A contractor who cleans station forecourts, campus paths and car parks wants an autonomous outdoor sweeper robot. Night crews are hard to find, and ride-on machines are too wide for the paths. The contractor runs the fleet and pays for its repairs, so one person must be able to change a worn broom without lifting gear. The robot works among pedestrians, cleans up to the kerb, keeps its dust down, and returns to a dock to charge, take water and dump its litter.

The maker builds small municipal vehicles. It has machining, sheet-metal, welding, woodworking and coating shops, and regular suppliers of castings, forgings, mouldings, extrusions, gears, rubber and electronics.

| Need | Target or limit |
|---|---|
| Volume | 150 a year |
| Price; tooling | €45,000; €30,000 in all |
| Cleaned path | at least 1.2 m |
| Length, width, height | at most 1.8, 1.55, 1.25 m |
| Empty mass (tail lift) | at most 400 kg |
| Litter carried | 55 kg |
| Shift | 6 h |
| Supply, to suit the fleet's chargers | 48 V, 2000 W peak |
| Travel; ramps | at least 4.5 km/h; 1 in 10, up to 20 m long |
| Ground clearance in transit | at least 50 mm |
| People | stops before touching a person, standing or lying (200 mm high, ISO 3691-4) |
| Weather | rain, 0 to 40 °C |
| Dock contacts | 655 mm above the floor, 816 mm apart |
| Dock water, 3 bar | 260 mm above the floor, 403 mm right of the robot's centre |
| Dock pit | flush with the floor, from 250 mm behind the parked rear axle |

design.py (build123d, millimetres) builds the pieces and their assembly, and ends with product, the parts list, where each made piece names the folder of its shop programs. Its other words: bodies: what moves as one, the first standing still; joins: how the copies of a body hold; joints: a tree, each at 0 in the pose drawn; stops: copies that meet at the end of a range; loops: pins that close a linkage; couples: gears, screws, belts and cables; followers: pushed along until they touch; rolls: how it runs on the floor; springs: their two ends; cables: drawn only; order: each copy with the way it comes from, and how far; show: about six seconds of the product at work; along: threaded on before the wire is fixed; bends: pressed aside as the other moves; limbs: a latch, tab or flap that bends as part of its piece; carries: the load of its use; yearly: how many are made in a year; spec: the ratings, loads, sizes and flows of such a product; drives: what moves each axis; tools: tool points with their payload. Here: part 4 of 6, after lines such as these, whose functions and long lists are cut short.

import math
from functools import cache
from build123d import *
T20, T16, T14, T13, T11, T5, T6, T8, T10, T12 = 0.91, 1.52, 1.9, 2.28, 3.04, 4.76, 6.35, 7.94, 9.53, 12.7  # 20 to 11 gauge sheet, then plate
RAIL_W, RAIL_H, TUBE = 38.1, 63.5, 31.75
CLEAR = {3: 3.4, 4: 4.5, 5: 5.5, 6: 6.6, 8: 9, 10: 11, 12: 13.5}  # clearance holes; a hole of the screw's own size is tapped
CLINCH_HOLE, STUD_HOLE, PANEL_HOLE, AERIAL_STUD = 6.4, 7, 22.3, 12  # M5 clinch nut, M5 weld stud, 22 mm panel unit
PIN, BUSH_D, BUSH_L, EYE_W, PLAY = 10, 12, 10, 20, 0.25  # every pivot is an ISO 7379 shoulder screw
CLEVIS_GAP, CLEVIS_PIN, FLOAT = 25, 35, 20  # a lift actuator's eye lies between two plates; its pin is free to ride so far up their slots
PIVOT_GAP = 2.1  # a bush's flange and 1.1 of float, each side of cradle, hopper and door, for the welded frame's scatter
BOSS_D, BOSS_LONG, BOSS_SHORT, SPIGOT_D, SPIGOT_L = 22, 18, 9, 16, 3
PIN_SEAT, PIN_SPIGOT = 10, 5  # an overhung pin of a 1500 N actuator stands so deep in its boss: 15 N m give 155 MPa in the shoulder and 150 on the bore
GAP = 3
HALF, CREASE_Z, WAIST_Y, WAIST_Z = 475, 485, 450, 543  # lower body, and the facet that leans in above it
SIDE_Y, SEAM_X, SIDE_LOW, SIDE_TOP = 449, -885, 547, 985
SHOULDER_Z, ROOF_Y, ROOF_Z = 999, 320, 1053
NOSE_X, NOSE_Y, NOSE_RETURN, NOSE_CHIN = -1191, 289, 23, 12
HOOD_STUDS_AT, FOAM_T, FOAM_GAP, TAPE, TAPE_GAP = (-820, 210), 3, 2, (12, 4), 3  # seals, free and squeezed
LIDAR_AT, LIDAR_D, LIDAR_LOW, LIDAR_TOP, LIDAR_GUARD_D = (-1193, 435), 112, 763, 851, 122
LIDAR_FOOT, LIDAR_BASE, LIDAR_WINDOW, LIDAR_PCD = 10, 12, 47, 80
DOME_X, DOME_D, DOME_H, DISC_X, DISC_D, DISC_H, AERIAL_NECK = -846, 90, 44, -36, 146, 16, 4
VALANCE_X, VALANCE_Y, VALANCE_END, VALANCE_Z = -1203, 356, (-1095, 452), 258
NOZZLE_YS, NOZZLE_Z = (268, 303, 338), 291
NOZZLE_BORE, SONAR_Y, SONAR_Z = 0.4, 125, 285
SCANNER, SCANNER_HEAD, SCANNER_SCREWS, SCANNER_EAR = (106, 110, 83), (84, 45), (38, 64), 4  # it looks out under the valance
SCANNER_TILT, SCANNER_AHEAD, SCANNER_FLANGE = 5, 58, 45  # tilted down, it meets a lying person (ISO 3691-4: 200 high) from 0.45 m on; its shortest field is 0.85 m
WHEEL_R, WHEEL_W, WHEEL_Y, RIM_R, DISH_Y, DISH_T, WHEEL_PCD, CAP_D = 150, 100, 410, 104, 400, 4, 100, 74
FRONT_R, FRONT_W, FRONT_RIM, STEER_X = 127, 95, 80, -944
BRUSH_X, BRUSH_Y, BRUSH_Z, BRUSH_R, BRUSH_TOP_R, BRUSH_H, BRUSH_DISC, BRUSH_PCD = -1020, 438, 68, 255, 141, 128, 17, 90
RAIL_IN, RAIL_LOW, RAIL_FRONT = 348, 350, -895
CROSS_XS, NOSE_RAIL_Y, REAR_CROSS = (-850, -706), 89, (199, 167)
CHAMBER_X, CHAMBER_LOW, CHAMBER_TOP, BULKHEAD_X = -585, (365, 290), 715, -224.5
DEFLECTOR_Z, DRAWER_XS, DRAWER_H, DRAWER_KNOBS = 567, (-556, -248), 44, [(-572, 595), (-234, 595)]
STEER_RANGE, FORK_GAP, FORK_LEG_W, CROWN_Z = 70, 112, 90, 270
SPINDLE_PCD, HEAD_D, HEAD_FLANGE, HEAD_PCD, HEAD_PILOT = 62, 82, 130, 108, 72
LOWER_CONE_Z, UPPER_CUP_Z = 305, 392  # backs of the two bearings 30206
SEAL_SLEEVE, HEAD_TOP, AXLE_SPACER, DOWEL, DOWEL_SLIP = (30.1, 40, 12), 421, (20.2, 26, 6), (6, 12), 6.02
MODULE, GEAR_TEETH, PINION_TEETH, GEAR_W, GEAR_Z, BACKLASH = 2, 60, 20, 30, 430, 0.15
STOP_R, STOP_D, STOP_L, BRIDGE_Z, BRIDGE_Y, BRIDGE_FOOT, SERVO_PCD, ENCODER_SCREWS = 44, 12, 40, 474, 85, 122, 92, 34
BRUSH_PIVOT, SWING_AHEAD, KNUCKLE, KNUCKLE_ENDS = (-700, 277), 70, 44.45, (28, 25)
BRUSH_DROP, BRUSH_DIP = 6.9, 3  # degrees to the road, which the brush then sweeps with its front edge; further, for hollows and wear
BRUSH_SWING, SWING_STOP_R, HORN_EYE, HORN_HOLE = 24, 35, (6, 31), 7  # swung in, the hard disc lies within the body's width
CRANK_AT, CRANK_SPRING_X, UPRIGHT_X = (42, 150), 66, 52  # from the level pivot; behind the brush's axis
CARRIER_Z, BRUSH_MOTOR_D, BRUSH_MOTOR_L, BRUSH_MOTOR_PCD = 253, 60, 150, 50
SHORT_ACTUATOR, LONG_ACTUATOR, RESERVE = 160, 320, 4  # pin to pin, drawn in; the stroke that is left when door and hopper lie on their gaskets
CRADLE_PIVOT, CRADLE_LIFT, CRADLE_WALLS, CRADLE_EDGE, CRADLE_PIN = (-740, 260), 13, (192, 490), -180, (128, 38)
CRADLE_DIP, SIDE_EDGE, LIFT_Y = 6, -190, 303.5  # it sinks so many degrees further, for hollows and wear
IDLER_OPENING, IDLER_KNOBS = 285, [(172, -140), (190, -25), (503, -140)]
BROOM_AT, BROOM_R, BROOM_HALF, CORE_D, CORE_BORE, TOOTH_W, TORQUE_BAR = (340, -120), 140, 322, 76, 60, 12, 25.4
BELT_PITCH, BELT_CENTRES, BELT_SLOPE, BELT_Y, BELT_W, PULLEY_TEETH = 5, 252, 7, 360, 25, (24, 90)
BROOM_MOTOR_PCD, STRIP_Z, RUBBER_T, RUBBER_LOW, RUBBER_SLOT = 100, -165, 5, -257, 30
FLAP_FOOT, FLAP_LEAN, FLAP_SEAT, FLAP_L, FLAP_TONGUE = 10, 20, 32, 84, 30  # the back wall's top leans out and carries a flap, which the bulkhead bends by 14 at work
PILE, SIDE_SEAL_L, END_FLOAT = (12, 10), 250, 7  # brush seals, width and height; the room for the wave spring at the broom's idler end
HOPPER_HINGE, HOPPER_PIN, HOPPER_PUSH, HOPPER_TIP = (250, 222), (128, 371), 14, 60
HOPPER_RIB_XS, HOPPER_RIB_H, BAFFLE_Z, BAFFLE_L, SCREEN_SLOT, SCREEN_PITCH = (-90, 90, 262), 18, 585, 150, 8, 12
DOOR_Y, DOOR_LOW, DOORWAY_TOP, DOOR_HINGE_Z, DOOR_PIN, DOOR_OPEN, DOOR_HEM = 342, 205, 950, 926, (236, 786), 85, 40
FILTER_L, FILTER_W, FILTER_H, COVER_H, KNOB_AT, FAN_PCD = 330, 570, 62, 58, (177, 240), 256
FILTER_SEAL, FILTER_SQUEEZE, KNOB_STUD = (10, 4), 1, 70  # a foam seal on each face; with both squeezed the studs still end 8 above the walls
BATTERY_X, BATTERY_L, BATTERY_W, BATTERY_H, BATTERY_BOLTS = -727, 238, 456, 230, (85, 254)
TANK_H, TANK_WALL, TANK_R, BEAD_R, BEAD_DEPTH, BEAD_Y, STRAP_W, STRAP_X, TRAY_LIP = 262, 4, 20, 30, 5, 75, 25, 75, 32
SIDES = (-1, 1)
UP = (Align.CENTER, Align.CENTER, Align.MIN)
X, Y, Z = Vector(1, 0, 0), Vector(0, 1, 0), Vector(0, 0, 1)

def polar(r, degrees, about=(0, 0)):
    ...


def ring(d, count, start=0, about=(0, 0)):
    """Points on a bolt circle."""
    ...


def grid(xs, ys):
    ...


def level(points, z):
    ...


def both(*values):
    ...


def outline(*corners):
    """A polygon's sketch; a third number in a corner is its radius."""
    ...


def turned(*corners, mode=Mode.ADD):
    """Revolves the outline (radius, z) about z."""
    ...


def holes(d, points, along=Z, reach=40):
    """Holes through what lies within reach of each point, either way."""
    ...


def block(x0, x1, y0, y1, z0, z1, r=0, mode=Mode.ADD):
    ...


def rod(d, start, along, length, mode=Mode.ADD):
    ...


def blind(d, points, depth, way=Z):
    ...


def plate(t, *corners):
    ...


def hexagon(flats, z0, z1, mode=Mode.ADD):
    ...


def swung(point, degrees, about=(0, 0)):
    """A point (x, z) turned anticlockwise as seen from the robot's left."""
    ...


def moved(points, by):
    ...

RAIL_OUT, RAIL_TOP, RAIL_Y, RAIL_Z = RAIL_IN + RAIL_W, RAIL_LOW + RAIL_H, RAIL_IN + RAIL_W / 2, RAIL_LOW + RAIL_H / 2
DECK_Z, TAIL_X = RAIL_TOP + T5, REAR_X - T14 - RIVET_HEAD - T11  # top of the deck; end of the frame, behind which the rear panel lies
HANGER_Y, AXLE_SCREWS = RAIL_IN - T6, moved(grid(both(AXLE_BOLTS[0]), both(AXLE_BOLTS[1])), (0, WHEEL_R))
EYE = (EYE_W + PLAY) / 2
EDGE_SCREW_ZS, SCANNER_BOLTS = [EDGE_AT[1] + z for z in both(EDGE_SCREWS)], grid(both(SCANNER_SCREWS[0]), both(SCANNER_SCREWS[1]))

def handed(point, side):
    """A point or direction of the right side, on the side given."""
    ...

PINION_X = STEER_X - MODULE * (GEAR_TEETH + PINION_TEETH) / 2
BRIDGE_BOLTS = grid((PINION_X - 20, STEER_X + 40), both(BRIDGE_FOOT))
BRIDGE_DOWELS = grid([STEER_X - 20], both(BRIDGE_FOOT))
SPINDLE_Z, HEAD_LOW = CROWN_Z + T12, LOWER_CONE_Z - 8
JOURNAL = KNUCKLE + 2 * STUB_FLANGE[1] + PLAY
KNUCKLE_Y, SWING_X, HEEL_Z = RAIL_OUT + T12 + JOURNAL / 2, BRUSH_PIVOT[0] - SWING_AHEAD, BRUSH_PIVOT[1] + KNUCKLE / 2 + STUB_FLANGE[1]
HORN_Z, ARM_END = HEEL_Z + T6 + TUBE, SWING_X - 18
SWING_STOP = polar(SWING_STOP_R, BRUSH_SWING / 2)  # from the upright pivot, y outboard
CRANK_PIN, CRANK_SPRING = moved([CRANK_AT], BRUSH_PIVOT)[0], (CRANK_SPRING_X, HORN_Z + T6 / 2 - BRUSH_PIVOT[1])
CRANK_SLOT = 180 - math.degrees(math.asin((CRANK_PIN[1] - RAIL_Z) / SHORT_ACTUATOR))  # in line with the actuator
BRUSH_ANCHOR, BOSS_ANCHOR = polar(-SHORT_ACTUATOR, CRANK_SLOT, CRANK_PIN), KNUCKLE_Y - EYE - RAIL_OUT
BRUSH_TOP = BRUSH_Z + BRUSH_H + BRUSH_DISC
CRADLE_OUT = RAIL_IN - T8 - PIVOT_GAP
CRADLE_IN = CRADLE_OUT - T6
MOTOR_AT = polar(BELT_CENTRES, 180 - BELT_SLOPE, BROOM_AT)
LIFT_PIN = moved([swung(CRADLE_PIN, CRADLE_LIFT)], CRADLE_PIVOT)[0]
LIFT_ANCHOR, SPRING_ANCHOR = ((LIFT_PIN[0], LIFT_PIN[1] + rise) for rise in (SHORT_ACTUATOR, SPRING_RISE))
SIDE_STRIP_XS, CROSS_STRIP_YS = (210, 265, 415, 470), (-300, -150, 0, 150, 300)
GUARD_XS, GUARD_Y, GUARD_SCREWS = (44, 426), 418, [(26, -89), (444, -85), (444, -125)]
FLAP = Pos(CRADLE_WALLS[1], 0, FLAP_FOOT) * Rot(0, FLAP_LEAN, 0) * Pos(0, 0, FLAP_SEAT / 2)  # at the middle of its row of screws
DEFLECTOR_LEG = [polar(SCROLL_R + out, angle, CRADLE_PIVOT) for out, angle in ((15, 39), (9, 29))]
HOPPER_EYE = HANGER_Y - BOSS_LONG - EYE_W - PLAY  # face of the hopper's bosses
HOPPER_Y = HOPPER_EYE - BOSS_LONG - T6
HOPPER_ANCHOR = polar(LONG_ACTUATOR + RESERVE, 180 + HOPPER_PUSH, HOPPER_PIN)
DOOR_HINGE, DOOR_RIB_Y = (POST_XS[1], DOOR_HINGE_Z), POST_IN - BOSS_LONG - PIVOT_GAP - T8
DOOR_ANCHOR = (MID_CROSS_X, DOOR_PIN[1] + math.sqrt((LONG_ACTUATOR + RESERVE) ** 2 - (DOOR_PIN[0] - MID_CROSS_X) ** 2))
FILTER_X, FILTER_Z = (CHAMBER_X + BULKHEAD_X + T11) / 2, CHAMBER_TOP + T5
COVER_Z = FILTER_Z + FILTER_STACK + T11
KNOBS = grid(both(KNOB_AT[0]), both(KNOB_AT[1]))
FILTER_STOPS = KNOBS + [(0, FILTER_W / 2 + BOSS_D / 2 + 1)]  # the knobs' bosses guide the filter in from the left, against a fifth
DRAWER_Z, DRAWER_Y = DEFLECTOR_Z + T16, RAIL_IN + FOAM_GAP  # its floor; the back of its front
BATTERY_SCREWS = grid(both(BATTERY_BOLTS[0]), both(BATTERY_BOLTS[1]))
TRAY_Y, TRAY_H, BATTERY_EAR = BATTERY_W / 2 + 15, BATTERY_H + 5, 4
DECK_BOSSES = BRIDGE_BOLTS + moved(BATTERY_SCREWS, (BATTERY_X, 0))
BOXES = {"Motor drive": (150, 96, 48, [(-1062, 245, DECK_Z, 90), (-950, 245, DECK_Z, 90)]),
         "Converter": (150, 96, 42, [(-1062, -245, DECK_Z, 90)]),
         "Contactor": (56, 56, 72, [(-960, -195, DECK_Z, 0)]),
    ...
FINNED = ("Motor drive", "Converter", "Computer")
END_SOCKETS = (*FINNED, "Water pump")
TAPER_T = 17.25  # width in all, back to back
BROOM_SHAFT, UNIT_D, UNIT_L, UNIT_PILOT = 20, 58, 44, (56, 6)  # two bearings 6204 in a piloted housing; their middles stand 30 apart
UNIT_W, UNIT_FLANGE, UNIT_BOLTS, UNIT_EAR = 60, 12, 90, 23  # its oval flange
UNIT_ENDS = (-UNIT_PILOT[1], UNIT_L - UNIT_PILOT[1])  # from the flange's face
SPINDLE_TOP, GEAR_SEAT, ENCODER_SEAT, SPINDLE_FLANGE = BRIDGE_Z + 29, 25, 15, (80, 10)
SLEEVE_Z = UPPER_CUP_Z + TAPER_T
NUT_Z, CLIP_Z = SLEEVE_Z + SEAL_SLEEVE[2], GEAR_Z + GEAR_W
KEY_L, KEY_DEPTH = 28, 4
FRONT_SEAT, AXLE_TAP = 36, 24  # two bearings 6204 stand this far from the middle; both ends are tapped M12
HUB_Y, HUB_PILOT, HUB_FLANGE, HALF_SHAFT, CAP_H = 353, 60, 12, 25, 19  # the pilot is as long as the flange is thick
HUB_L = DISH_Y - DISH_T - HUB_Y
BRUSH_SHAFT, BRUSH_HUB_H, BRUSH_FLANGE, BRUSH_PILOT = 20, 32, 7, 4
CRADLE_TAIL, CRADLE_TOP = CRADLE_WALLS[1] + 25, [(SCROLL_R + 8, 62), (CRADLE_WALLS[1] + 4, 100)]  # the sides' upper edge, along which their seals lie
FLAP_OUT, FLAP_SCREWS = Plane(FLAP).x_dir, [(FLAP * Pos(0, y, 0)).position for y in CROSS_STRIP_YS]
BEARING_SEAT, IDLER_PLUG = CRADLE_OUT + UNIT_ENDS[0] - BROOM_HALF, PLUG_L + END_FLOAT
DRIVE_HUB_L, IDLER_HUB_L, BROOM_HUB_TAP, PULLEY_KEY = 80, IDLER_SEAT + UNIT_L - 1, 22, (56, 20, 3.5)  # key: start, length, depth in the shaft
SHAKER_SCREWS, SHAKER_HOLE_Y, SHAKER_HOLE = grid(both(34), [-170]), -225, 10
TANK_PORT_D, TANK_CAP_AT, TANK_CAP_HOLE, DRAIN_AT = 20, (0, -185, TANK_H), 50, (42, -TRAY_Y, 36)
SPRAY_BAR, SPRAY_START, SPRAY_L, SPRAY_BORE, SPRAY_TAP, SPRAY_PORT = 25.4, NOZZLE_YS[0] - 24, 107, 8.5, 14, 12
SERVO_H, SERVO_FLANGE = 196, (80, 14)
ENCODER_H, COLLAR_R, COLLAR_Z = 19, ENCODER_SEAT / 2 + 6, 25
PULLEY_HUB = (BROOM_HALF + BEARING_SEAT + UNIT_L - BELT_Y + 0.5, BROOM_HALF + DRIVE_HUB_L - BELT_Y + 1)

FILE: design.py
@cache
def make_filter_seal():
    """Drawn free."""
    (width, t), x, y = FILTER_SEAL, FILTER_L / 2 - 5, FILTER_W / 2 - 5
    with BuildPart() as part:
        block(-x, x, -y, y, 0, t, 4)
        block(width - x, x - width, width - y, y - width, 0, t, mode=Mode.SUBTRACT)
    return part.part


@cache
def make_star_knob():
    with BuildPart() as part:
        turned((0, -KNOB_STUD), (4, -KNOB_STUD), (4, 0), (9, 0), (9, 12), (20, 14), (20, 25, 3), (0, 25))
        holes(14, [(*p, 20) for p in ring(46, 5)], reach=9)
    return part.part


@cache
def make_small_knob(across, d, length):
    """A star knob with its stud."""
    hub, top = round(0.32 * across), round(0.65 * across)
    with BuildPart() as part:
        turned((0, -length), (d / 2, -length), (d / 2, 0), (6, 0), (6, hub), (across / 2, hub + 1.5), (across / 2, top, 2), (0, top))
        holes(0.35 * across, [(*p, top) for p in ring(1.15 * across, 5)], reach=top - hub)
    return part.part


@cache
def make_shaker():
    with BuildPart() as part:
        block(-42, 42, -14, 14, 0, 4, 4)
        rod(40, (-26, 0, 22), X, 52)
        holes(CLEAR[5], grid(both(SHAKER_SCREWS[1][0]), [0]), reach=5)
    return part.part


FAN_H, FAN_MOTOR_H, FAN_R = 78, 88, 92


@cache
def make_fan_housing():
    """Scroll and motor; the outlet points to +x."""
    with BuildPart() as part:
        rod(FAN_PCD + 20, (0, 0, 0), Z, 3)
        rod(220, (0, -6, 0), Z, FAN_H)
        block(0, 150, -20, 74, 0, FAN_H)
        rod(88, (0, 0, FAN_H), Z, FAN_MOTOR_H)
        rod(214, (0, -6, 3), Z, FAN_H - 6, Mode.SUBTRACT)
        block(0, 148, -17, 71, 3, FAN_H - 3, mode=Mode.SUBTRACT)
        with Locations((149, 27, FAN_H / 2)):  # finger guard
            with GridLocations(0, 10, 1, 9):
                Box(4, 8, FAN_H - 6, mode=Mode.SUBTRACT)
        rod(110, (0, 0, 0), Z, 3, Mode.SUBTRACT)
        rod(14.2, (0, 0, FAN_H - 3), Z, 60, Mode.SUBTRACT)
        holes(CLEAR[5], ring(FAN_PCD, 4, 45), reach=4)
    return part.part


@cache
def make_fan_impeller():
    with BuildPart() as part:
        turned((55, 5), (FAN_R, 5), (FAN_R, 7), (55, 7))
        rod(2 * FAN_R, (0, 0, FAN_H - 9), Z, 3)
        rod(14, (0, 0, FAN_H - 14), Z, 70)
        with BuildSketch(Plane.XY.offset(7)):
            with PolarLocations(72, 9):
                Rectangle(42, 2, rotation=50)
        extrude(amount=FAN_H - 16)
    return part.part


POLES, POLE_Z, POLE_L = [(-170, 26), (-120, 26), (170, 16), (-205, 16)], 150, 12  # (y, diameter) of plus, minus, CAN and key switch


@cache
def make_battery():
    with BuildPart() as part:
        block(-BATTERY_L / 2, BATTERY_L / 2, -BATTERY_W / 2, BATTERY_W / 2, 0, BATTERY_H, 6)
        block(-BATTERY_L / 2, BATTERY_L / 2, -BATTERY_BOLTS[1] - 14, BATTERY_BOLTS[1] + 14, 0, BATTERY_EAR, 6)
        for y, d in POLES:
            rod(d, (-BATTERY_L / 2, y, POLE_Z), -X, POLE_L)
        holes(CLEAR[8], BATTERY_SCREWS, reach=5)
    return part.part


SOCKET_H = 8


@cache
def make_box(name):
    """A unit's outside: two ears, its body, and its sockets on top."""
    length, width, height, _ = BOXES[name]
    x, y = length / 2, width / 2
    with BuildPart() as part:
        block(-x - 17, x + 17, -12, 12, 0, 3, 3)
        if name == "Water pump":
            rod(width - 4, (-x, 0, height / 2 - 2), X, length - 38)
            block(x - 38, x, -y, y, 0, height, 8)
        elif name == "Contactor":
            rod(width, (0, 0, 0), Z, height)
        else:
            block(-x, x, -y, y, 0, height, 4)
        if name in FINNED:
            with Locations((-18, 0, height)):
                with GridLocations(0, 10, 1, width // 10 - 1):
                    Box(length - 44, 6, 24, mode=Mode.SUBTRACT)
        block(x - 34 if name in END_SOCKETS else 10 - x, x - 10, -y * 0.7, y * 0.7, height, height + SOCKET_H, 2)
        holes(CLEAR[5], grid(both(x + 9), [0]), reach=4)
    return part.part


PANEL_HEADS = {"Stop button": [(14.5, 0), (14.5, 10), (11, 10), (11, 18), (20, 20), (20, 29, 5), (0, 32)], "Tail lamp": [(15, 0), (15, 4), (13, 4), (13, 15, 8), (0, 15)],
               "Isolator": [(15, 0), (15, 8), (9, 8), (9, 26, 3), (0, 26)], "Rear camera": [(14, 0), (14, 9, 2), (7, 9), (6, 6), (0, 7)], "Ultrasonic sensor": [(14, 0), (14, 4, 2), (0, 4)],
               "Charging contact": [(22, 0), (22, 10), (17, 10), (17, 22, 3), (0, 22)], "Water inlet": [(14, 0), (14, 8), (20, 26), (17, 26), (8, 8), (0, 8)],
               "Sounder": [(15, 0), (15, 14, 3), (5, 14), (5, 9), (0, 9)]}
PANEL_DEPTH = 36


@cache
def make_panel_unit(name):
    """Its M22 barrel passes through a 22.3 hole; z = 0 is the panel's face."""
    with BuildPart() as part:
        turned((0, -PANEL_DEPTH), (10, -PANEL_DEPTH), (10, -14), (11, -14), (11, 0), *PANEL_HEADS[name])
    return part.part


AERIAL_DEPTH = 16


@cache
def make_dome_antenna():
    with BuildPart() as part:
        turned((0, -AERIAL_DEPTH), (AERIAL_STUD / 2, -AERIAL_DEPTH), (AERIAL_STUD / 2, 0), *grid([DOME_D / 2 - 12], (0, AERIAL_NECK)), (DOME_D / 2, AERIAL_NECK, 5),
               (DOME_D / 2, DOME_H, 34), (7, DOME_H), (7, DOME_H + 3, 1), (0, DOME_H + 3))
    return part.part


@cache
def make_disc_antenna():
    r = DISC_D / 2
    with BuildPart() as part:
        turned((0, -AERIAL_DEPTH), (AERIAL_STUD / 2, -AERIAL_DEPTH), (AERIAL_STUD / 2, 0), *grid([r - 12], (0, AERIAL_NECK)), (r - 4, AERIAL_NECK), (r, AERIAL_NECK + 3, 1.5),
               (r - 2, AERIAL_NECK + 6), (25, DISC_H, 200), (0, DISC_H))
    return part.part


@cache
def make_lidar():
    top = LIDAR_BASE + LIDAR_WINDOW
    with BuildPart() as part:
        turned((0, 0), (LIDAR_D / 2, 0), (LIDAR_D / 2, LIDAR_BASE, 3), (48, LIDAR_BASE), (48, top), (LIDAR_D / 2, top), (LIDAR_D / 2, top + 13, 2), (0, top + 13))
        blind(5, ring(LIDAR_PCD, 3, 60), 9)
    return part.part


@cache
def make_nozzle():
    with BuildPart() as part:
        hexagon(14, 0, 6)
        turned((0, -12), (4, -12), (4, 6), (6, 6), (5, 13, 2), (0, 13))
        rod(2, (0, 0, -12), Z, 24, Mode.SUBTRACT)
        holes(NOZZLE_BORE, [(0, 0)])
    return part.part


@cache
def make_hose_fitting():
    with BuildPart() as part:
        hexagon(15, 0, 8)
        turned((0, -12), (5, -12), (5, 8), (6.5, 8), (6.5, 20), (0, 20))
        holes(6, [(0, 0)])
    return part.part


FITTING_H, OVERFLOW_BORE = 18, 12  # the overflow is as wide as its 16 x 2 hose is inside


def tank_barb(hole):
    """From inside the tank's wall to the flange that lies on it."""
    r = hole / 2
    return [(r - 2, -TANK_WALL - 7), (r + 0.5, -TANK_WALL - 1), (r + 0.5, -TANK_WALL - 0.1), (r, -TANK_WALL - 0.1), (r, 0), (r + 5, 0), (r + 5, 5)]


@cache
def make_tank_fitting(reach, bore=8):
    """Snaps into the tank's top; its pipe or stem reaches down inside."""
    r = bore / 2
    with BuildPart() as part:
        turned((r, -reach), (8, -reach), *tank_barb(TANK_PORT_D), (r + 3, 5), (r + 3, FITTING_H), (r, FITTING_H))
    return part.part


@cache
def make_tank_cap():
    """A push-in neck with its screw cap."""
    r = TANK_CAP_HOLE / 2
    with BuildPart() as part:
        turned((0, 14), (r - 4, 14), (r - 4, -TANK_WALL - 7), *tank_barb(TANK_CAP_HOLE), (r + 2, 5), (r + 2, 7), (r + 5, 7), (r + 5, 20, 2), (0, 20))
    return part.part


COCK_L = 42


@cache
def make_drain_cock():
    """Drawn shut."""
    with BuildPart() as part:
        turned((0, 10), (4, 10), (4, -TANK_WALL - 7), *tank_barb(TANK_PORT_D), (10, 5), (10, 28), (6, 28), (6, COCK_L), (0, COCK_L))
        block(9, 20, -3, 3, 8, 26, 1)
    return part.part


@cache
def make_safety_edge(length, width, height):
    """A hollow rubber profile with a contact strip in it; z = 0 is its foot. It is drawn free."""
    with BuildPart() as part:
        extrude(Plane.YZ * outline((-width / 2, 0), (width / 2, 0), (width / 2, height, 0.4 * width), (-width / 2, height, 0.4 * width)), length / 2, both=True)
    return part.part


@cache
def make_safety_scanner():
    """It hangs head down: z = 0 is its foot."""
    length, width, height = SCANNER
    with BuildPart() as part:
        block(-length / 2, length / 2, -width / 2, width / 2, 0, height, 12)
        block(-SCANNER_SCREWS[0] - 9, SCANNER_SCREWS[0] + 9, -SCANNER_SCREWS[1] - 8, SCANNER_SCREWS[1] + 8, 0, SCANNER_EAR, 4)
        holes(CLEAR[5], SCANNER_BOLTS, reach=SCANNER_EAR)
    return part.part


@cache
def make_scanner_window():
    height, (d, head) = SCANNER[2], SCANNER_HEAD
    with BuildPart() as part:
        turned((0, height), (d / 2 - 7, height), (d / 2, height + head - 8), (d / 2, height + head, 3), (0, height + head))
    return part.part


TAPE_START, TAPE_L = 8, 250


@cache
def make_cheek_tape():
    with BuildPart() as part:
        block(0, TAPE_L, -TAPE[0] / 2, TAPE[0] / 2, 0, TAPE[1])
    return part.part


@cache
def make_brush_seal(length):
    """A pile on its backing, drawn free."""
    with BuildPart() as part:
        Box(length, *PILE, align=UP)
    return part.part


@cache
def make_seam_sealant():
    """The bead between a corner panel and the roof's shoulder. Drawn as (y, z)."""
    top = [(NOSE_Y + 2, ROOF_Z), (ROOF_Y, ROOF_Z), (SIDE_Y, SHOULDER_Z), (SIDE_Y, SIDE_TOP + GAP)]
    under = [(y - dy, z - dz) for (y, z), (dy, dz) in zip(top, ((0, 4), (1, 4), (4, 3), (4, 0)))]
    with BuildPart() as part:
        plate(T11, *top, *under[::-1])
    return part.part


# ---- Where every copy stands, what holds it, and the order in which the robot goes together
PLACES, BODIES, JOINS = {}, {"chassis": []}, []
HANDS = {-1: "left", 1: "right"}


def at(point, z=Z, x=None):
    return Plane(Vector(point), x_dir=x, z_dir=z).location


def upright(side, y, t, point=(0, 0), angle=0):
    """For a plate drawn as (x, z), from y to y + t on that side."""
    return at((point[0], side * y + t * (side > 0), point[1]), -Y, X) * Rot(0, 0, angle)


def facing(side, y, point, outward=1):
    """At y on that side and at point (x, z), with its own z pointing outboard, or inboard."""
    return at((point[0], side * y, point[1]), Y * side * outward, X)


def crosswise(x, way=1):
    """For a plate drawn as (y, z) whose thickness runs from x toward the rear, or toward the front."""
    return at((x, 0, 0), X * way, Y * way)


def join(how, first, second):
    """Joins the copies pair by pair, or all of the first to one second."""
    JOINS.extend([a, b, how] for a, b in zip(first, second * len(first) if len(second) == 1 else second))


class Bench:
    """An assembly in the making. Its copies belong to one body unless another is named, and are placed in its frame."""

    def __init__(self, name, body="chassis", frame=Location()):
        self.name, self.body, self.frame, self.steps = name, body, frame, []

    def note(self, piece, place, body=None):
        PLACES.setdefault(piece, []).append(self.frame * place)
        BODIES.setdefault(body or self.body, []).append(name := f"{piece}-{len(PLACES[piece])}")
        return name

    def step(self, names, way, travel, **how):
        way = (Location((0, 0, 0), self.frame.orientation) * Location(Vector(way))).position
        self.steps.append({"put": names, **(how or {"from": [round(v, 4) + 0 for v in way], "travel": travel})} if self.steps else {"put": names})
        return names

    def put(self, piece, *places, way=None, travel=60, body=None, **how):
        """Copies that come from the way given, or each down its own z."""
        names = [self.note(piece, place, body) for place in places]
        ways = [tuple(round(v, 4) + 0 for v in (way or Plane(place).z_dir)) for place in places]
        for each in dict.fromkeys(ways):
            self.step([name for name, own in zip(names, ways) if own == each], each, travel, **how)
        return names

    def weld(self, piece, onto, *places, **how):
        names = self.put(piece, *places, **how)
        for other in onto:
            join("weld", names, other)
        return names

    def unit(self, parts, place, way=None, travel=80, **how):
        """A bought unit: each of its pieces with its body."""
        return self.step([self.note(piece, place, body) for piece, body in parts.items()], way or Plane(place).z_dir, travel, **how)

    def screws(self, size, points, way=Z, body=None):
        return self.put(size, *[at(p, way) for p in points], travel=int(size.rpartition("x")[2]) + 4, body=body)

    def take(self, other, way, travel=300, **how):
        self.steps.append({"group": other.name, "steps": other.steps})
        self.step(["@" + other.name], way, travel, **how)


def bush(bench, holders, *places):
    join("press", bench.put("Bush", *places, travel=14), holders)


def pivot(bench, length, place, body, **how):
    return bench.put(f"Shoulder screw 10x{length}", place, travel=length + 16, body=body, **how)


def end_screw(bench, d, point, way, body=None):
    """A large washer and a screw in a shaft's end."""
    bench.put(f"Washer M{d}", at(point, way), travel=10, body=body)
    bench.screws(f"End screw M{d}x{END_SCREWS[d]}", [Vector(point) + way * WASHERS[d][2]], way, body)


def rivet_nuts(bench, holder, points, way=Z, piece="Rivet nut"):
    join("crimp", bench.put(piece, *[at(p, way) for p in points], travel=16), holder)


def nuts(bench, points, way=Z, **how):
    bench.put("Flange nut M5", *[at(p, way) for p in points], travel=12, **how)


END_SCREWS = {5: 16, 8: 20, 10: 20}
WASHERS = {5: (5.3, 20, 2), 8: (8.4, 26, 4), 10: (10.5, 32, 4)}
JOINTS, LOOPS, DRIVES, STOPS, FOLLOWERS, SPRINGS, LIMBS = [], [], [], [], [], [], []


def hinge(name, on, moves, point, axis=Y, **more):
    JOINTS.append({"name": name, "type": "hinge", "on": on, "moves": moves, "at": list(point), "axis": list(axis), **more})


def slide(name, on, moves, point, axis, travel, **more):
    JOINTS.append({"name": name, "type": "slide", "on": on, "moves": moves, "at": list(point), "axis": list(axis), "range": [0, travel], **more})


def stops(joint, travel, between):
    STOPS.extend({"joint": joint, "at": end, "between": between} for end in (0, travel))


def drive(joint, parts, rated, peak, speed, **more):
    DRIVES.append({"joint": joint, "by": parts, "rated": rated, "peak": peak, "speed": speed, **more})


def actuator(bench, size, name, y, tail, head, stroke, speed, motor, path, out=0, newtons=1500, **more):
    """An electric screw actuator. tail, head: the body and the pin at its case and at its rod; motor: the side (1 or -1) on which that lies; out: how far the rod stands out."""
    (base, a), (moves, b) = [(body, Vector(x, y, z)) for body, (x, z) in (tail, head)]
    along, case, ram = (b - a).normalized(), f"{name} case", f"{name} rod"
    place = bench.frame.inverse() * at(a, along, along.cross(Y) * motor)
    parts = bench.step([bench.note(f"{size} actuator", place, case), bench.note(f"{size} actuator rod", place * Pos(0, 0, out), ram)], along, 0, path=path)
    hinge(f"{name} swing", base, case, a)
    slide(name, case, ram, b, along, stroke, **more)
    LOOPS.append({"between": [ram, moves], "at": list(b), "axis": list(Y)})
    drive(name, parts, newtons, newtons, speed, brake=True)


def clevis_pin(bench, side, y, point, body):
    """A shoulder screw through two plates and the eye between them, with its lock nut."""
    seat = y - (CLEVIS_PIN + PLAY) / 2
    pin = pivot(bench, CLEVIS_PIN, facing(side, seat, point), body)
    bench.put("Lock nut M8", facing(side, seat, point, -1), travel=15, body=body)
    return pin


def floating_pin(name, side, y, point, on, plates, degrees, stroke):
    """An actuator's pin in its slots: with the actuator run out, the tool rests on the road and the pin rides free."""
    pin, (x, z) = clevis_pin(robot, side, y, point, f"{name} pin"), polar(1, degrees)
    JOINTS.append({"name": f"{name} float", "type": "turn-slide", "on": on, "moves": f"{name} pin", "at": [point[0], side * y, point[1]], "axis": [x, 0, z], "about": list(Y),
                   "range": {"slide": [0, FLOAT]}, "after": {f"{name} actuator": stroke}})
    FOLLOWERS.append({"joint": f"{name} float.slide", "between": pin + plates[:1], "toward": -1})


def clevis(side, y):
    """The two plates about an eye at y."""
    return [upright(side, start, T5) for start in (y - CLEVIS_GAP / 2 - T5, y + CLEVIS_GAP / 2)]


def rubber_lip(name, copy, root, tip, t, degrees, against):
    """The free part of a rubber strip, from y = root to y = tip of its own frame: it lies against a piece, which bends it."""
    (low, high), place = sorted((root, tip + math.copysign(1, tip - root))), PLACES[copy.rpartition("-")[0]][0]
    LIMBS.append({"name": name, "of": copy, "box": [[-HALF, low, -1], [HALF, high, t + 1]], "at": list((place * Pos(0, root, t / 2)).position), "axis": list(-Y), "range": [0, degrees]})
    FOLLOWERS.append({"joint": name, "between": [name, against], "toward": -1})


def hook_spring(bench, piece, first, second):
    """An extension spring; each end is a body and the point on which the hook bears."""
    (body, a), (_, b) = first, second
    way = (b - a).normalized()
    copy, = bench.put(piece, at(a, way, way.cross(Y)), body=body, in_place="hooked")
    SPRINGS.append({"copy": copy, "from": [body, list(a)], "to": [second[0], list(b)]})
    return (b - a).length


# Every screw and nut without a locking patch goes in with medium thread locker, which no join names
robot = Bench("robot")

# Welded chassis
rails = robot.put("Rail", at((RAIL_FRONT, -RAIL_Y, RAIL_Z), X, Y))
crosses = robot.weld("Cross member", [rails], *[at((x, -RAIL_IN, RAIL_Z), Y, -X) for x in CROSS_XS], way=Y)
rails += robot.put("Rail", at((RAIL_FRONT, RAIL_Y, RAIL_Z), X, Y), way=Y)
join("weld", crosses, rails[1:])
nose_rails = robot.weld("Nose rail", [crosses[:1]], *[at((VALANCE_X + T11, y, RAIL_Z), X, Y) for y in both(NOSE_RAIL_Y)], way=-X)
nose_cross = robot.put("Nose cross", at((STEER_X - NOSE_RAIL_Y, RAIL_W / 2 - NOSE_RAIL_Y, RAIL_Z), Y, -X), way=-Z, travel=80)
join("weld", nose_rails, nose_cross)
valance = robot.put("Valance", Location(), way=-X)
join("weld", nose_rails, valance)
SCANNER_FOOT = Pos(STEER_X - NOSE_RAIL_Y - RAIL_W / 2, 0, RAIL_LOW - T5) * Rot(0, -SCANNER_TILT, 0) * Pos(-SCANNER_AHEAD, 0, 0)
robot.weld("Scanner plate", [nose_cross], SCANNER_FOOT, way=-Z)
hangers = robot.weld("Axle hanger", [rails], *[upright(s, HANGER_Y, T6) for s in SIDES], way=-Z, travel=80)
rear_cross = robot.put("Rear cross member", at((REAR_CROSS[0], -HANGER_Y, REAR_CROSS[1]), Y, -X), way=X, travel=80)
join("weld", hangers, rear_cross)
lugs = robot.weld("Hinge lug", [rear_cross], *[upright(s, HOPPER_EYE + PIVOT_GAP, T8) for s in SIDES], way=X)
cradle_ears = robot.weld("Cradle ear", [rails], *[upright(s, RAIL_IN - T8, T8) for s in SIDES], way=-Z, travel=80)
brush_brackets = robot.weld("Brush bracket", [rails], *[upright(s, RAIL_OUT, T12) for s in SIDES], way=-Z, travel=180)
robot.weld("Pin boss", [hangers], *[facing(s, HANGER_Y, HOPPER_ANCHOR, -1) for s in SIDES], travel=10)
robot.weld("Lift stub", [brush_brackets], *[facing(s, RAIL_OUT + T12, BRUSH_PIVOT) for s in SIDES], travel=25)
robot.weld("Anchor boss", [rails], *[facing(s, RAIL_OUT, BRUSH_ANCHOR) for s in SIDES], travel=10)
deck = robot.put("Deck", Pos(0, 0, RAIL_TOP))
join("weld", crosses + nose_rails + nose_cross, deck)
robot.weld("Short boss", [deck], *[at((*p, RAIL_TOP), -Z) for p in DECK_BOSSES], travel=10)
lift_posts = robot.weld("Lift post", [deck], *clevis(-1, LIFT_Y), way=Z)
spring_post = robot.weld("Spring post", [deck], upright(1, CRADLE_IN, T8), way=Z)
robot.weld("Long boss", [spring_post], facing(1, CRADLE_IN, SPRING_ANCHOR, -1), travel=10)
throat = Bench("throat")
chamber = throat.put("Chamber", Location())
deflector = throat.weld("Deflector", [chamber], Location(), way=X, travel=400)
bulkhead = throat.weld("Bulkhead", [chamber], crosswise(BULKHEAD_X))
filter_seat = throat.weld("Filter seat", [chamber], Pos(FILTER_X, 0, CHAMBER_TOP))
throat.weld("Long boss", [filter_seat], *[Pos(FILTER_X + x, y, FILTER_Z) for x, y in FILTER_STOPS], travel=10)
robot.take(throat, Z, 150)
join("weld", rails, chamber)
bush(robot, lugs, *[facing(s, HOPPER_EYE + PIVOT_GAP, HOPPER_HINGE, -1) for s in SIDES])
bush(robot, cradle_ears, *[facing(s, RAIL_IN - T8, CRADLE_PIVOT, -1) for s in SIDES])
join("glue", robot.put("Throat gasket", crosswise(BULKHEAD_X + T11)), bulkhead)
leg_root, leg_tip = (Vector(x, 0, z) for x, z in DEFLECTOR_LEG)
up_leg = (leg_root - leg_tip).normalized()
front_seal = robot.put("Front brush seal", at(leg_tip + up_leg * PILE[0] / 2 + up_leg.cross(Y) * T16, up_leg.cross(Y), Y), travel=12)
join("glue", front_seal, deflector)
rivet_nuts(robot, chamber, [(x, -RAIL_IN, z) for x, z in DRAWER_KNOBS], -Y)
drawer = Bench("dust drawer")
drawer_front = drawer.weld("Drawer front", [drawer.put("Dust drawer", Location())], upright(-1, DRAWER_Y, T11), way=-Y)
join("glue", drawer.put("Drawer gasket", upright(-1, DRAWER_Y - FOAM_T, FOAM_T), way=Y, travel=2 * DRAWER_Y), drawer_front)
robot.take(drawer, -Y, 2 * DRAWER_Y)
robot.put("Drawer knob", *[facing(-1, DRAWER_Y + T11, p) for p in DRAWER_KNOBS], travel=25)

# Safety scanner and front sensors
robot.unit({"Safety scanner": "chassis", "Scanner window": "chassis"}, SCANNER_FOOT * Rot(180, 0, 0))
robot.screws("Button screw M5x10", [(SCANNER_FOOT * Pos(*p, -SCANNER_EAR)).position for p in SCANNER_BOLTS], -Plane(SCANNER_FOOT).z_dir)
robot.put("Ultrasonic sensor", *[at((VALANCE_X, y, SONAR_Z), -X) for y in both(SONAR_Y)], travel=PANEL_DEPTH + 5)
robot.put("Panel nut M22", *[at((VALANCE_X + T11, y, SONAR_Z), X, Z) for y in both(SONAR_Y)], travel=PANEL_DEPTH)

# Spray bars
for side in SIDES:
    robot.put("Spray bar", at((VALANCE_X + T11 + SPRAY_BAR / 2, side * SPRAY_START, NOZZLE_Z), Y * side, X), way=X)
    robot.put("Nozzle", *[at((VALANCE_X, side * y, NOZZLE_Z), -X) for y in NOZZLE_YS], travel=16)
    robot.put("Hose fitting", at((VALANCE_X + T11 + SPRAY_BAR / 2, side * SPRAY_START, NOZZLE_Z), -Y * side, X), travel=16)

# Transaxle and rear wheels
transaxle = robot.note("Transaxle", Pos(0, 0, WHEEL_R))
half_shafts = [robot.note("Half shaft", facing(s, HUB_Y, (0, WHEEL_R)), f"{HANDS[s]} wheel") for s in SIDES]
robot.step([transaxle, *half_shafts], -Z, 140)
rear_tyres = []
for side, shaft in zip(SIDES, half_shafts):
    wheel, out = f"{HANDS[side]} wheel", Y * side
    robot.screws("Screw M10x20", [(x, side * RAIL_IN, z) for x, z in AXLE_SCREWS], out)
    hub = robot.put("Rear hub", facing(side, HUB_Y, (0, WHEEL_R)), body=wheel)
    end_screw(robot, 10, (0, side * (HUB_Y + HUB_L), WHEEL_R), out, wheel)
    rear_tyres += robot.unit({"Rear rim": wheel, "Rear tyre": wheel}, facing(side, WHEEL_Y, (0, WHEEL_R)))[1:]
    robot.screws("Wheel bolt M10x16", [(x, side * DISH_Y, z) for x, z in ring(WHEEL_PCD, 4, 45, (0, WHEEL_R))], out, wheel)
    join("press", robot.put("Hub cap", facing(side, DISH_Y, (0, WHEEL_R)), body=wheel), hub)
    hinge(wheel, "chassis", wheel, (0, side * WHEEL_Y, WHEEL_R), -Y)
    drive(wheel, [transaxle, shaft], 36, 90, 560, brake=True)  # one motor and one brake serve both wheels through the differential

# Steering
STEER = Pos(STEER_X, 0, 0)
head = Bench("steering head", frame=STEER)
housing = head.put("Steering head", Pos(0, 0, RAIL_TOP))
cups, cones = zip(*[head.unit({"Taper cup": "chassis", "Taper cone": "fork"}, at((0, 0, z), way), travel=30) for z, way in ((LOWER_CONE_Z + TAPER_T, -Z), (UPPER_CUP_Z, Z))])
join("press", [*cups, *head.put("Lip seal", at((0, 0, LOWER_CONE_Z - 0.5), -Z), travel=12)], housing)
spindle = head.put("Spindle", Pos(0, 0, SPINDLE_Z), way=-Z, travel=220, body="fork")
join("press", cones, spindle)
head.put("Seal sleeve", Pos(0, 0, SLEEVE_Z), travel=100, body="fork")
join("press", head.put("Lip seal", at((0, 0, HEAD_TOP - 0.5), -Z), way=Z, travel=100), housing)
head.put("Bearing nut", Pos(0, 0, NUT_Z), travel=80, body="fork")
robot.take(head, -Z, 150)
robot.screws("Screw M8x20", level(ring(HEAD_PCD, 6, 30, (STEER_X, 0)), DECK_Z))
robot.put("Key 8x7", at((STEER_X + GEAR_SEAT / 2 - KEY_DEPTH, 0, GEAR_Z + GEAR_W / 2), X, Z), travel=12, body="fork")
gear = robot.put("Steering gear", Pos(STEER_X, 0, GEAR_Z), body="fork")
join("snap", robot.put("Circlip", Pos(STEER_X, 0, CLIP_Z + 0.05) * Rot(0, 0, 180), body="fork"), spindle)
stop_pin = robot.put("Stop pin", Pos(STEER_X + STOP_R, 0, GEAR_Z + 4), travel=30, body="fork")
join("press", stop_pin, gear)  # m6 in H7, with retaining compound
join("press", robot.put("Dowel", *[Pos(*p, RAIL_TOP) for p in BRIDGE_DOWELS], travel=15), deck)  # they set the gears' centre distance
bridge = Bench("steering drive")
bridge.put("Steering bridge", Pos(STEER_X, 0, DECK_Z))
IN_MESH = Rot(0, 0, 180 / PINION_TEETH)
servo = bridge.step([bridge.note("Steering servo", Pos(PINION_X, 0, BRIDGE_Z)), bridge.note("Servo shaft", Pos(PINION_X, 0, BRIDGE_Z) * IN_MESH, "pinion")], Z, 55)
bridge.screws("Screw M5x20", level(ring(SERVO_PCD, 4, 45, (PINION_X, 0)), BRIDGE_Z + SERVO_FLANGE[1]))  # from above, so that the servo lifts out alone
pinion = bridge.put("Steering pinion", Pos(PINION_X, 0, GEAR_Z - 1) * IN_MESH, way=-Z, travel=40, body="pinion")
end_screw(bridge, 5, (PINION_X, 0, GEAR_Z - 1), -Z, "pinion")
robot.take(bridge, Z, 80)
robot.screws("Screw M8x20", level(BRIDGE_BOLTS, DECK_Z + T5))
robot.unit({"Steering encoder": "chassis", "Encoder hub": "fork"}, Pos(STEER_X, 0, BRIDGE_Z), travel=35)
robot.put("Set screw", at((STEER_X + COLLAR_R, 0, BRIDGE_Z + COLLAR_Z), X), travel=10, body="fork")
robot.screws("Screw M4x8", level(grid([STEER_X - 12], both(ENCODER_SCREWS)), BRIDGE_Z + 1.5))
fork = Bench("fork", "fork", STEER)
crown = fork.put("Fork crown", Pos(0, 0, CROWN_Z))
fork.weld("Fork leg", [crown], *[upright(s, FORK_GAP / 2, T10, (0, FRONT_R)) for s in SIDES], way=-Z)
robot.take(fork, -Z, 40)
robot.screws("Screw M8x22", level(ring(SPINDLE_PCD, 4, 45, (STEER_X, 0)), CROWN_Z), -Z, "fork")
front = Bench("front wheel", "front wheel", at((STEER_X, 0, FRONT_R), Y, X))
front_rim, front_tyre = front.unit({"Front rim": "front wheel", "Front tyre": "front wheel"}, Location())
first = front.unit({"Wheel bearing outer": "front wheel", "Wheel bearing inner": "fork"}, at((0, 0, -FRONT_SEAT), -Z), travel=20)
axle = front.put("Front axle", Location(), travel=120, body="fork")
second = front.unit({"Wheel bearing outer": "front wheel", "Wheel bearing inner": "fork"}, at((0, 0, FRONT_SEAT), Z), travel=30)
join("press", [first[0], second[0], first[1], second[1]], [front_rim] * 2 + axle * 2)
front.put("Axle spacer", *[at(Z * s * (FORK_GAP / 2 - AXLE_SPACER[2]), Z * s) for s in SIDES], travel=10, body="fork")
robot.take(front, -Z, 200)
for side in SIDES:
    robot.screws("Screw M12x30", [(STEER_X, side * (FORK_GAP / 2 + T10), FRONT_R)], Y * side, "fork")
hinge("steer", "chassis", "fork", (STEER_X, 0, UPPER_CUP_Z), Z, range=[-STEER_RANGE, STEER_RANGE])
hinge("steering pinion", "chassis", "pinion", (PINION_X, 0, BRIDGE_Z), Z)
hinge("front wheel", "fork", "front wheel", (STEER_X, 0, FRONT_R), -Y)
drive("steer", servo, 60, 150, 40)  # 0.64 N m x 150, less losses and the gearbox's limit

# Main broom
CRADLE = Pos(CRADLE_PIVOT[0], 0, CRADLE_PIVOT[1]) * Rot(0, -CRADLE_LIFT, 0)
cradle = Bench("cradle", "cradle", CRADLE)
BROOM_WORK, BROOM_STROKE = (math.dist(LIFT_ANCHOR, moved([swung(CRADLE_PIN, -dip)], CRADLE_PIVOT)[0]) - SHORT_ACTUATOR for dip in (0, CRADLE_DIP))


def bearing_nuts(bench, holder, side, y):
    bench.weld("Weld nut", [holder], *[at((BROOM_AT[0] + d, side * y, BROOM_AT[1]), -Y * side, Z) for d in both(UNIT_BOLTS / 2)], travel=10)


def broom_end(bench, side, y, hub, flange_y):
    """A hub in its bearings, and the side rubber, on the plate whose outside is at y."""
    rings = bench.unit({"Bearing housing": "cradle", "Bearing inner ring": "broom"}, facing(side, y, BROOM_AT), travel=20)[1:]
    bench.screws("Screw M10x30", [(BROOM_AT[0] + x, side * (y + UNIT_FLANGE), BROOM_AT[1]) for x in both(UNIT_BOLTS / 2)], Y * side)
    join("press", bench.put(hub, facing(side, flange_y, BROOM_AT), way=-Y * side, travel=90, body="broom"), rings)
    bench.put("Side rubber", upright(side, y, RUBBER_T), way=-Z, travel=40)
    bench.put("Side strip", upright(side, y + RUBBER_T, T11), way=-Z, travel=40)
    bench.screws("Button screw M5x16", [(x, side * (y + RUBBER_T + T11), STRIP_Z) for x in SIDE_STRIP_XS], Y * side)


sides = cradle.put("Cradle lift side", upright(-1, CRADLE_IN, T6))
walls = [cradle.weld(name, [sides], place, way=Y)[0] for name, place in (("Cradle front", Location()), ("Cradle back", Location()), ("Torque bar", at((0, 0, 0), Y)))]
for place in clevis(-1, LIFT_Y)[::-1]:
    cradle.weld("Lift lug", [walls[2:]], place, way=Y, travel=2 * CRADLE_OUT)
drive_side = cradle.put("Cradle drive side", upright(1, CRADLE_IN, T6), way=Y)
join("weld", walls, drive_side)
cradle.weld("Long boss", [drive_side], facing(1, CRADLE_IN, CRADLE_PIN, -1), travel=10)
bearing_nuts(cradle, drive_side, 1, CRADLE_IN)
for way, wall, x in zip(SIDES, walls, CRADLE_WALLS):
    rivet_nuts(cradle, [wall], [(x, y, STRIP_Z) for y in CROSS_STRIP_YS], X * way)
rivet_nuts(cradle, walls[1:2], FLAP_SCREWS, FLAP_OUT)
rubber_lip("throat flap lip", *cradle.put("Throat flap", FLAP * crosswise(0), travel=15), FLAP_SEAT / 2 + 1, FLAP_L, RUBBER_T, 22, *bulkhead)
cradle.put("Cross strip", FLAP * Pos(0, 0, -STRIP_Z) * crosswise(RUBBER_T), travel=15)
cradle.screws("Button screw M5x20", [p + FLAP_OUT * (RUBBER_T + T11) for p in FLAP_SCREWS], FLAP_OUT)
seal_front, seal_rear = (Vector(x, CRADLE_OUT, z) for x, z in CRADLE_TOP)
seal_way = (seal_rear - seal_front).normalized()
seal_middle = seal_rear - seal_way * (SIDE_SEAL_L / 2 + 1) + Y.cross(seal_way) * (PILE[0] / 2 + 1)
side_seals = cradle.put("Side brush seal", *[at(handed(seal_middle, s), Y * s, seal_way) for s in SIDES], travel=12)
join("glue", side_seals, sides + drive_side)
broom_motor = cradle.unit({"Broom motor": "cradle", "Broom motor shaft": "broom motor"}, facing(1, CRADLE_IN, MOTOR_AT, -1), travel=70)
cradle.screws("Screw M6x16", [(x, CRADLE_OUT, z) for x, z in ring(BROOM_MOTOR_PCD, 4, 45, MOTOR_AT)], Y)
broom_end(cradle, 1, CRADLE_OUT, "Broom drive hub", BROOM_HALF)
cradle.unit({"Broom core": "broom", "Broom bristles": "broom"}, facing(1, 0, BROOM_AT), way=-Y, travel=2 * CRADLE_OUT)
idler = Bench("idler", "cradle", CRADLE)
bearing_nuts(idler, idler.put("Idler plate", upright(-1, CRADLE_OUT, T5)), -1, CRADLE_OUT)
broom_end(idler, -1, CRADLE_OUT + T5, "Broom idler hub", BROOM_HALF + END_FLOAT)
end_screw(idler, 8, (BROOM_AT[0], -CRADLE_OUT - T5 - UNIT_ENDS[1], BROOM_AT[1]), -Y, "broom")
# The spring holds the core against the drive hub with 35 N, and takes its scatter and growth, 4 mm either way
idler.put("Broom end spring", facing(-1, BROOM_HALF, BROOM_AT), way=Y, travel=IDLER_PLUG + 5, body="broom")
cradle.take(idler, -Y, 60)
cradle.put("Idler knob", *[facing(-1, CRADLE_OUT + T5, p) for p in IDLER_KNOBS], travel=16)
for way, x, rubber in zip(SIDES, CRADLE_WALLS, ("Front rubber", "Rear rubber")):
    cradle.put(rubber, crosswise(x, way), travel=15)
    cradle.put("Cross strip", crosswise(x + way * RUBBER_T, way), travel=15)
    cradle.screws("Button screw M5x20", [(x + way * (RUBBER_T + T11), y, STRIP_Z) for y in CROSS_STRIP_YS], X * way)
cradle.put("Key 6x6", at((BROOM_AT[0] + BROOM_SHAFT / 2 - PULLEY_KEY[2], BROOM_HALF + PULLEY_KEY[0] + PULLEY_KEY[1] / 2, BROOM_AT[1]), X, Y), travel=10, body="broom")
pulleys = [cradle.put(name, facing(1, BELT_Y - 0.5, point), body=body)[0] for name, point, body in (("Broom pulley", BROOM_AT, "broom"), ("Motor pulley", MOTOR_AT, "broom motor"))]
end_screw(cradle, 8, (BROOM_AT[0], BELT_Y - 0.5 + PULLEY_HUB[1], BROOM_AT[1]), Y, "broom")
end_screw(cradle, 5, (MOTOR_AT[0], BELT_Y + BELT_W + 2, MOTOR_AT[1]), Y, "broom motor")
belt = cradle.put("Belt", upright(1, BELT_Y, BELT_W, MOTOR_AT, -BELT_SLOPE), in_place="wound")  # slipped on with the motor slid back in its slots
cradle.put("Belt guard", Location(), way=Y, travel=90)
cradle.screws("Button screw M5x10", [(x, CRADLE_OUT + T16, z) for x, z in GUARD_SCREWS], Y)
actuator(cradle, "Lift", "broom actuator", -LIFT_Y, ("cradle", LIFT_PIN), ("broom pin", LIFT_ANCHOR), BROOM_STROKE, 6, -1, [[0, 0, 80]])
clevis_pin(cradle, -1, LIFT_Y, CRADLE_PIN, "cradle")
pivot(cradle, 10, facing(1, CRADLE_IN - BOSS_LONG, CRADLE_PIN, -1), "cradle")
robot.take(cradle, -Z, 380)
for side in SIDES:
    pivot(robot, 12, facing(side, CRADLE_OUT, CRADLE_PIVOT), "cradle")
in_cradle = lambda point, y=0: (CRADLE * Pos(point[0], y, point[1])).position
hinge("broom lift", "chassis", "cradle", in_cradle((0, 0)), range=[0, CRADLE_LIFT + CRADLE_DIP])
hinge("broom", "cradle", "broom", in_cradle(BROOM_AT))
hinge("broom motor", "cradle", "broom motor", in_cradle(MOTOR_AT, CRADLE_IN))
drive("broom", broom_motor, 17, 40, 2400)
floating_pin("broom", -1, LIFT_Y, LIFT_ANCHOR, "chassis", lift_posts, 90, BROOM_STROKE)
pivot(robot, 10, facing(1, CRADLE_IN - BOSS_LONG, SPRING_ANCHOR, -1), "chassis")
HOOK_Y, PIN_R = CRADLE_IN - BOSS_LONG - 5, PIN / 2 - 0.02
BROOM_SPRING_L = hook_spring(robot, "Broom spring", ("chassis", Vector(SPRING_ANCHOR[0], HOOK_Y, SPRING_ANCHOR[1] + PIN_R)), ("cradle", Vector(LIFT_PIN[0], HOOK_Y, LIFT_PIN[1] - PIN_R)))

# Side brushes
BRUSH_WORK, BRUSH_STROKE = (math.dist(BRUSH_ANCHOR, swung(CRANK_PIN, BRUSH_DROP + dip, BRUSH_PIVOT)) - SHORT_ACTUATOR for dip in (0, BRUSH_DIP))
for side, hand in HANDS.items():
    out, y, brush = Y * side, side * KNUCKLE_Y, f"{hand} brush"
    flat = lambda x, y, z: at((x, y, z + T6 * (side < 0)), Z * side, X)  # a level plate, turned over on the left
    arm = Bench(f"{hand} arm", f"{hand} arm")
    beam = arm.put("Brush arm", at((ARM_END, y, HORN_Z - TUBE / 2), -X, Y))
    heel = arm.weld("Arm heel", [beam], flat(SWING_X, y, HEEL_Z), way=-Z)
    horn = arm.weld("Arm horn", [beam], flat(SWING_X, y, HORN_Z), way=Z)
    arm.weld("Swing stub", [heel, horn], at((SWING_X, y, HEEL_Z), -Z))
    post = arm.weld("Carrier upright", [beam], Pos(BRUSH_X + UPRIGHT_X, y, CARRIER_Z + T6), way=-X)
    arm.weld("Carrier deck", [post], flat(BRUSH_X, side * BRUSH_Y, CARRIER_Z), way=-Z)
    motor = arm.unit({"Brush motor": arm.body, "Brush motor shaft": brush}, Pos(BRUSH_X, side * BRUSH_Y, CARRIER_Z + T6), travel=60)
    arm.screws("Screw M5x16", level(ring(BRUSH_MOTOR_PCD, 4, 45, (BRUSH_X, side * BRUSH_Y)), CARRIER_Z), -Z)
    knuckle = Bench(f"{hand} knuckle", f"{hand} knuckle")
    root, spring_pin = Vector(BRUSH_PIVOT[0], y, BRUSH_PIVOT[1]), moved([CRANK_SPRING], BRUSH_PIVOT)[0]
    bar = knuckle.put("Knuckle", at(root, -X, Z * side))
    cranks = knuckle.weld("Brush crank", [bar], *[Pos(root.X, 0, root.Z) * place for place in clevis(side, KNUCKLE_Y)], way=Z)
    knuckle.weld("Short boss", [cranks[1:]], facing(side, KNUCKLE_Y + CLEVIS_GAP / 2 + T5, spring_pin), travel=10)
    join("press", knuckle.put("Pivot bush", *[at(centre + way * s * KNUCKLE / 2, way * s) for centre, way in ((root, Y), (root - X * SWING_AHEAD, Z)) for s in SIDES], travel=20), bar)
    swing_pin = knuckle.put("Stop pin", Pos(SWING_X + SWING_STOP[0], y + side * SWING_STOP[1], HEEL_Z + T6 + 1 - STOP_L), travel=STOP_L)
    join("press", swing_pin, bar)
    pivot(knuckle, 10, facing(side, KNUCKLE_Y + CLEVIS_GAP / 2 + T5 + BOSS_SHORT, spring_pin), knuckle.body)
    knuckle.take(arm, Z, 60)
    end_screw(knuckle, 10, (SWING_X, y, HEEL_Z - JOURNAL), -Z, arm.body)
    hook = lambda x: Vector(x, y + side * HORN_EYE[1], spring_pin[1])
    SWING_SPRING_L = hook_spring(knuckle, "Swing spring", (knuckle.body, hook(spring_pin[0] + PIN_R)), (arm.body, hook(SWING_X + HORN_EYE[0] + HORN_HOLE / 2 - 0.65)))
    robot.take(knuckle, out, 60)
    end_screw(robot, 10, root + out * JOURNAL / 2, out)
    actuator(robot, "Lift", f"{brush} actuator", y, ("chassis", BRUSH_ANCHOR), (f"{brush} pin", CRANK_PIN), BRUSH_STROKE, 6, 1, [[30, 0, 100]])
    pivot(robot, 30, facing(side, RAIL_OUT + BOSS_ANCHOR - PIN_SEAT, BRUSH_ANCHOR), "chassis")
    disc = Bench(brush, brush, Pos(BRUSH_X, side * BRUSH_Y, BRUSH_TOP))
    disc.unit({"Brush disc": brush, "Brush bristles": brush}, Location())
    disc.put("Brush hub", Location(), travel=15)
    disc.screws("Screw M6x16", level(ring(BRUSH_PCD, 6), BRUSH_FLANGE))
    hinge(f"{brush} lift", "chassis", knuckle.body, root, -Y, range=[0, BRUSH_DROP + BRUSH_DIP])
    floating_pin(brush, side, KNUCKLE_Y, CRANK_PIN, knuckle.body, cranks, CRANK_SLOT, BRUSH_STROKE)
    robot.take(disc, -Z, 50)
    end_screw(robot, 8, (BRUSH_X, side * BRUSH_Y, BRUSH_TOP - BRUSH_PILOT), -Z, brush)
    hinge(f"{brush} swing", knuckle.body, arm.body, root - X * SWING_AHEAD, Z * side, range=[0, BRUSH_SWING])
    stops(f"{brush} swing", BRUSH_SWING, heel + swing_pin)
    hinge(brush, arm.body, brush, (BRUSH_X, side * BRUSH_Y, CARRIER_Z), Z * side)
    drive(brush, motor, 7, 16, 600)

# Hopper
DOOR_STROKE = math.dist(DOOR_ANCHOR, swung(DOOR_PIN, DOOR_OPEN, DOOR_HINGE)) - LONG_ACTUATOR - RESERVE
TIP_STROKE = math.dist(HOPPER_ANCHOR, swung(HOPPER_PIN, -HOPPER_TIP, HOPPER_HINGE)) - LONG_ACTUATOR - RESERVE
DOOR_UP = {"right door actuator": DOOR_STROKE}
for side, hand in HANDS.items():
    actuator(robot, "Tip", f"{hand} hopper actuator", side * (HOPPER_EYE + EYE), ("chassis", HOPPER_ANCHOR), ("hopper", HOPPER_PIN), TIP_STROKE, 15, -1, [[0, -80 * side, 0]], RESERVE, after=DOOR_UP)
    pivot(robot, 30, facing(side, HANGER_Y - BOSS_LONG + PIN_SEAT, HOPPER_ANCHOR, -1), "chassis")
hopper = Bench("hopper", "hopper")
trough = hopper.put("Hopper trough", Location())
hopper_hood = hopper.weld("Hopper hood", [trough], Location(), travel=460)
hopper.weld("Hopper baffle", [trough, hopper_hood], Pos(0, 0, BAFFLE_Z), way=X, travel=500)
hopper.weld("Hopper rib", [trough], *[crosswise(x) for x in HOPPER_RIB_XS], way=-Z)
for side, hand in HANDS.items():
    cheek = Bench(f"{hand} hopper doubler", "hopper")
    doubler = cheek.put("Hopper doubler", upright(side, HOPPER_Y, T6))
    cheek.weld("Pin boss", [doubler], *[facing(side, HOPPER_Y + T6, point) for point in (HOPPER_HINGE, HOPPER_PIN)], travel=10)
    hopper.take(cheek, Y * side, 60)
    join("weld", doubler, trough)
robot.take(hopper, X, 520)
for side in SIDES:
    pivot(robot, 25, facing(side, HOPPER_EYE - PIN_SEAT, HOPPER_HINGE), "hopper")
    robot.put("Shoulder screw 10x30", facing(side, HOPPER_EYE - PIN_SEAT, HOPPER_PIN), travel=110, body="hopper")
hinge("hopper tip", "chassis", "hopper", (HOPPER_HINGE[0], 0, HOPPER_HINGE[1]), range=[0, HOPPER_TIP], after=DOOR_UP)

# Filter and fan
pleats = Pos(FILTER_X, 0, FILTER_Z + FILTER_SEAL[1] - FILTER_SQUEEZE)
panel_filter = robot.step([robot.note("Filter", pleats), *[robot.note("Filter seal", pleats * Pos(0, 0, z)) for z in (-FILTER_SEAL[1], FILTER_H)]], Z, 60)
join("glue", panel_filter[1:], panel_filter[:1])
robot.put("Lid spring", *[Pos(FILTER_X + x, y, FILTER_Z + BOSS_LONG) for x, y in KNOBS], travel=70)
lid = Bench("filter lid", frame=Pos(FILTER_X, 0, COVER_Z))
lid.put("Shaker frame", Pos(0, 0, -T11))
lid.put("Shaker", Pos(0, SHAKER_SCREWS[0][1], 0))
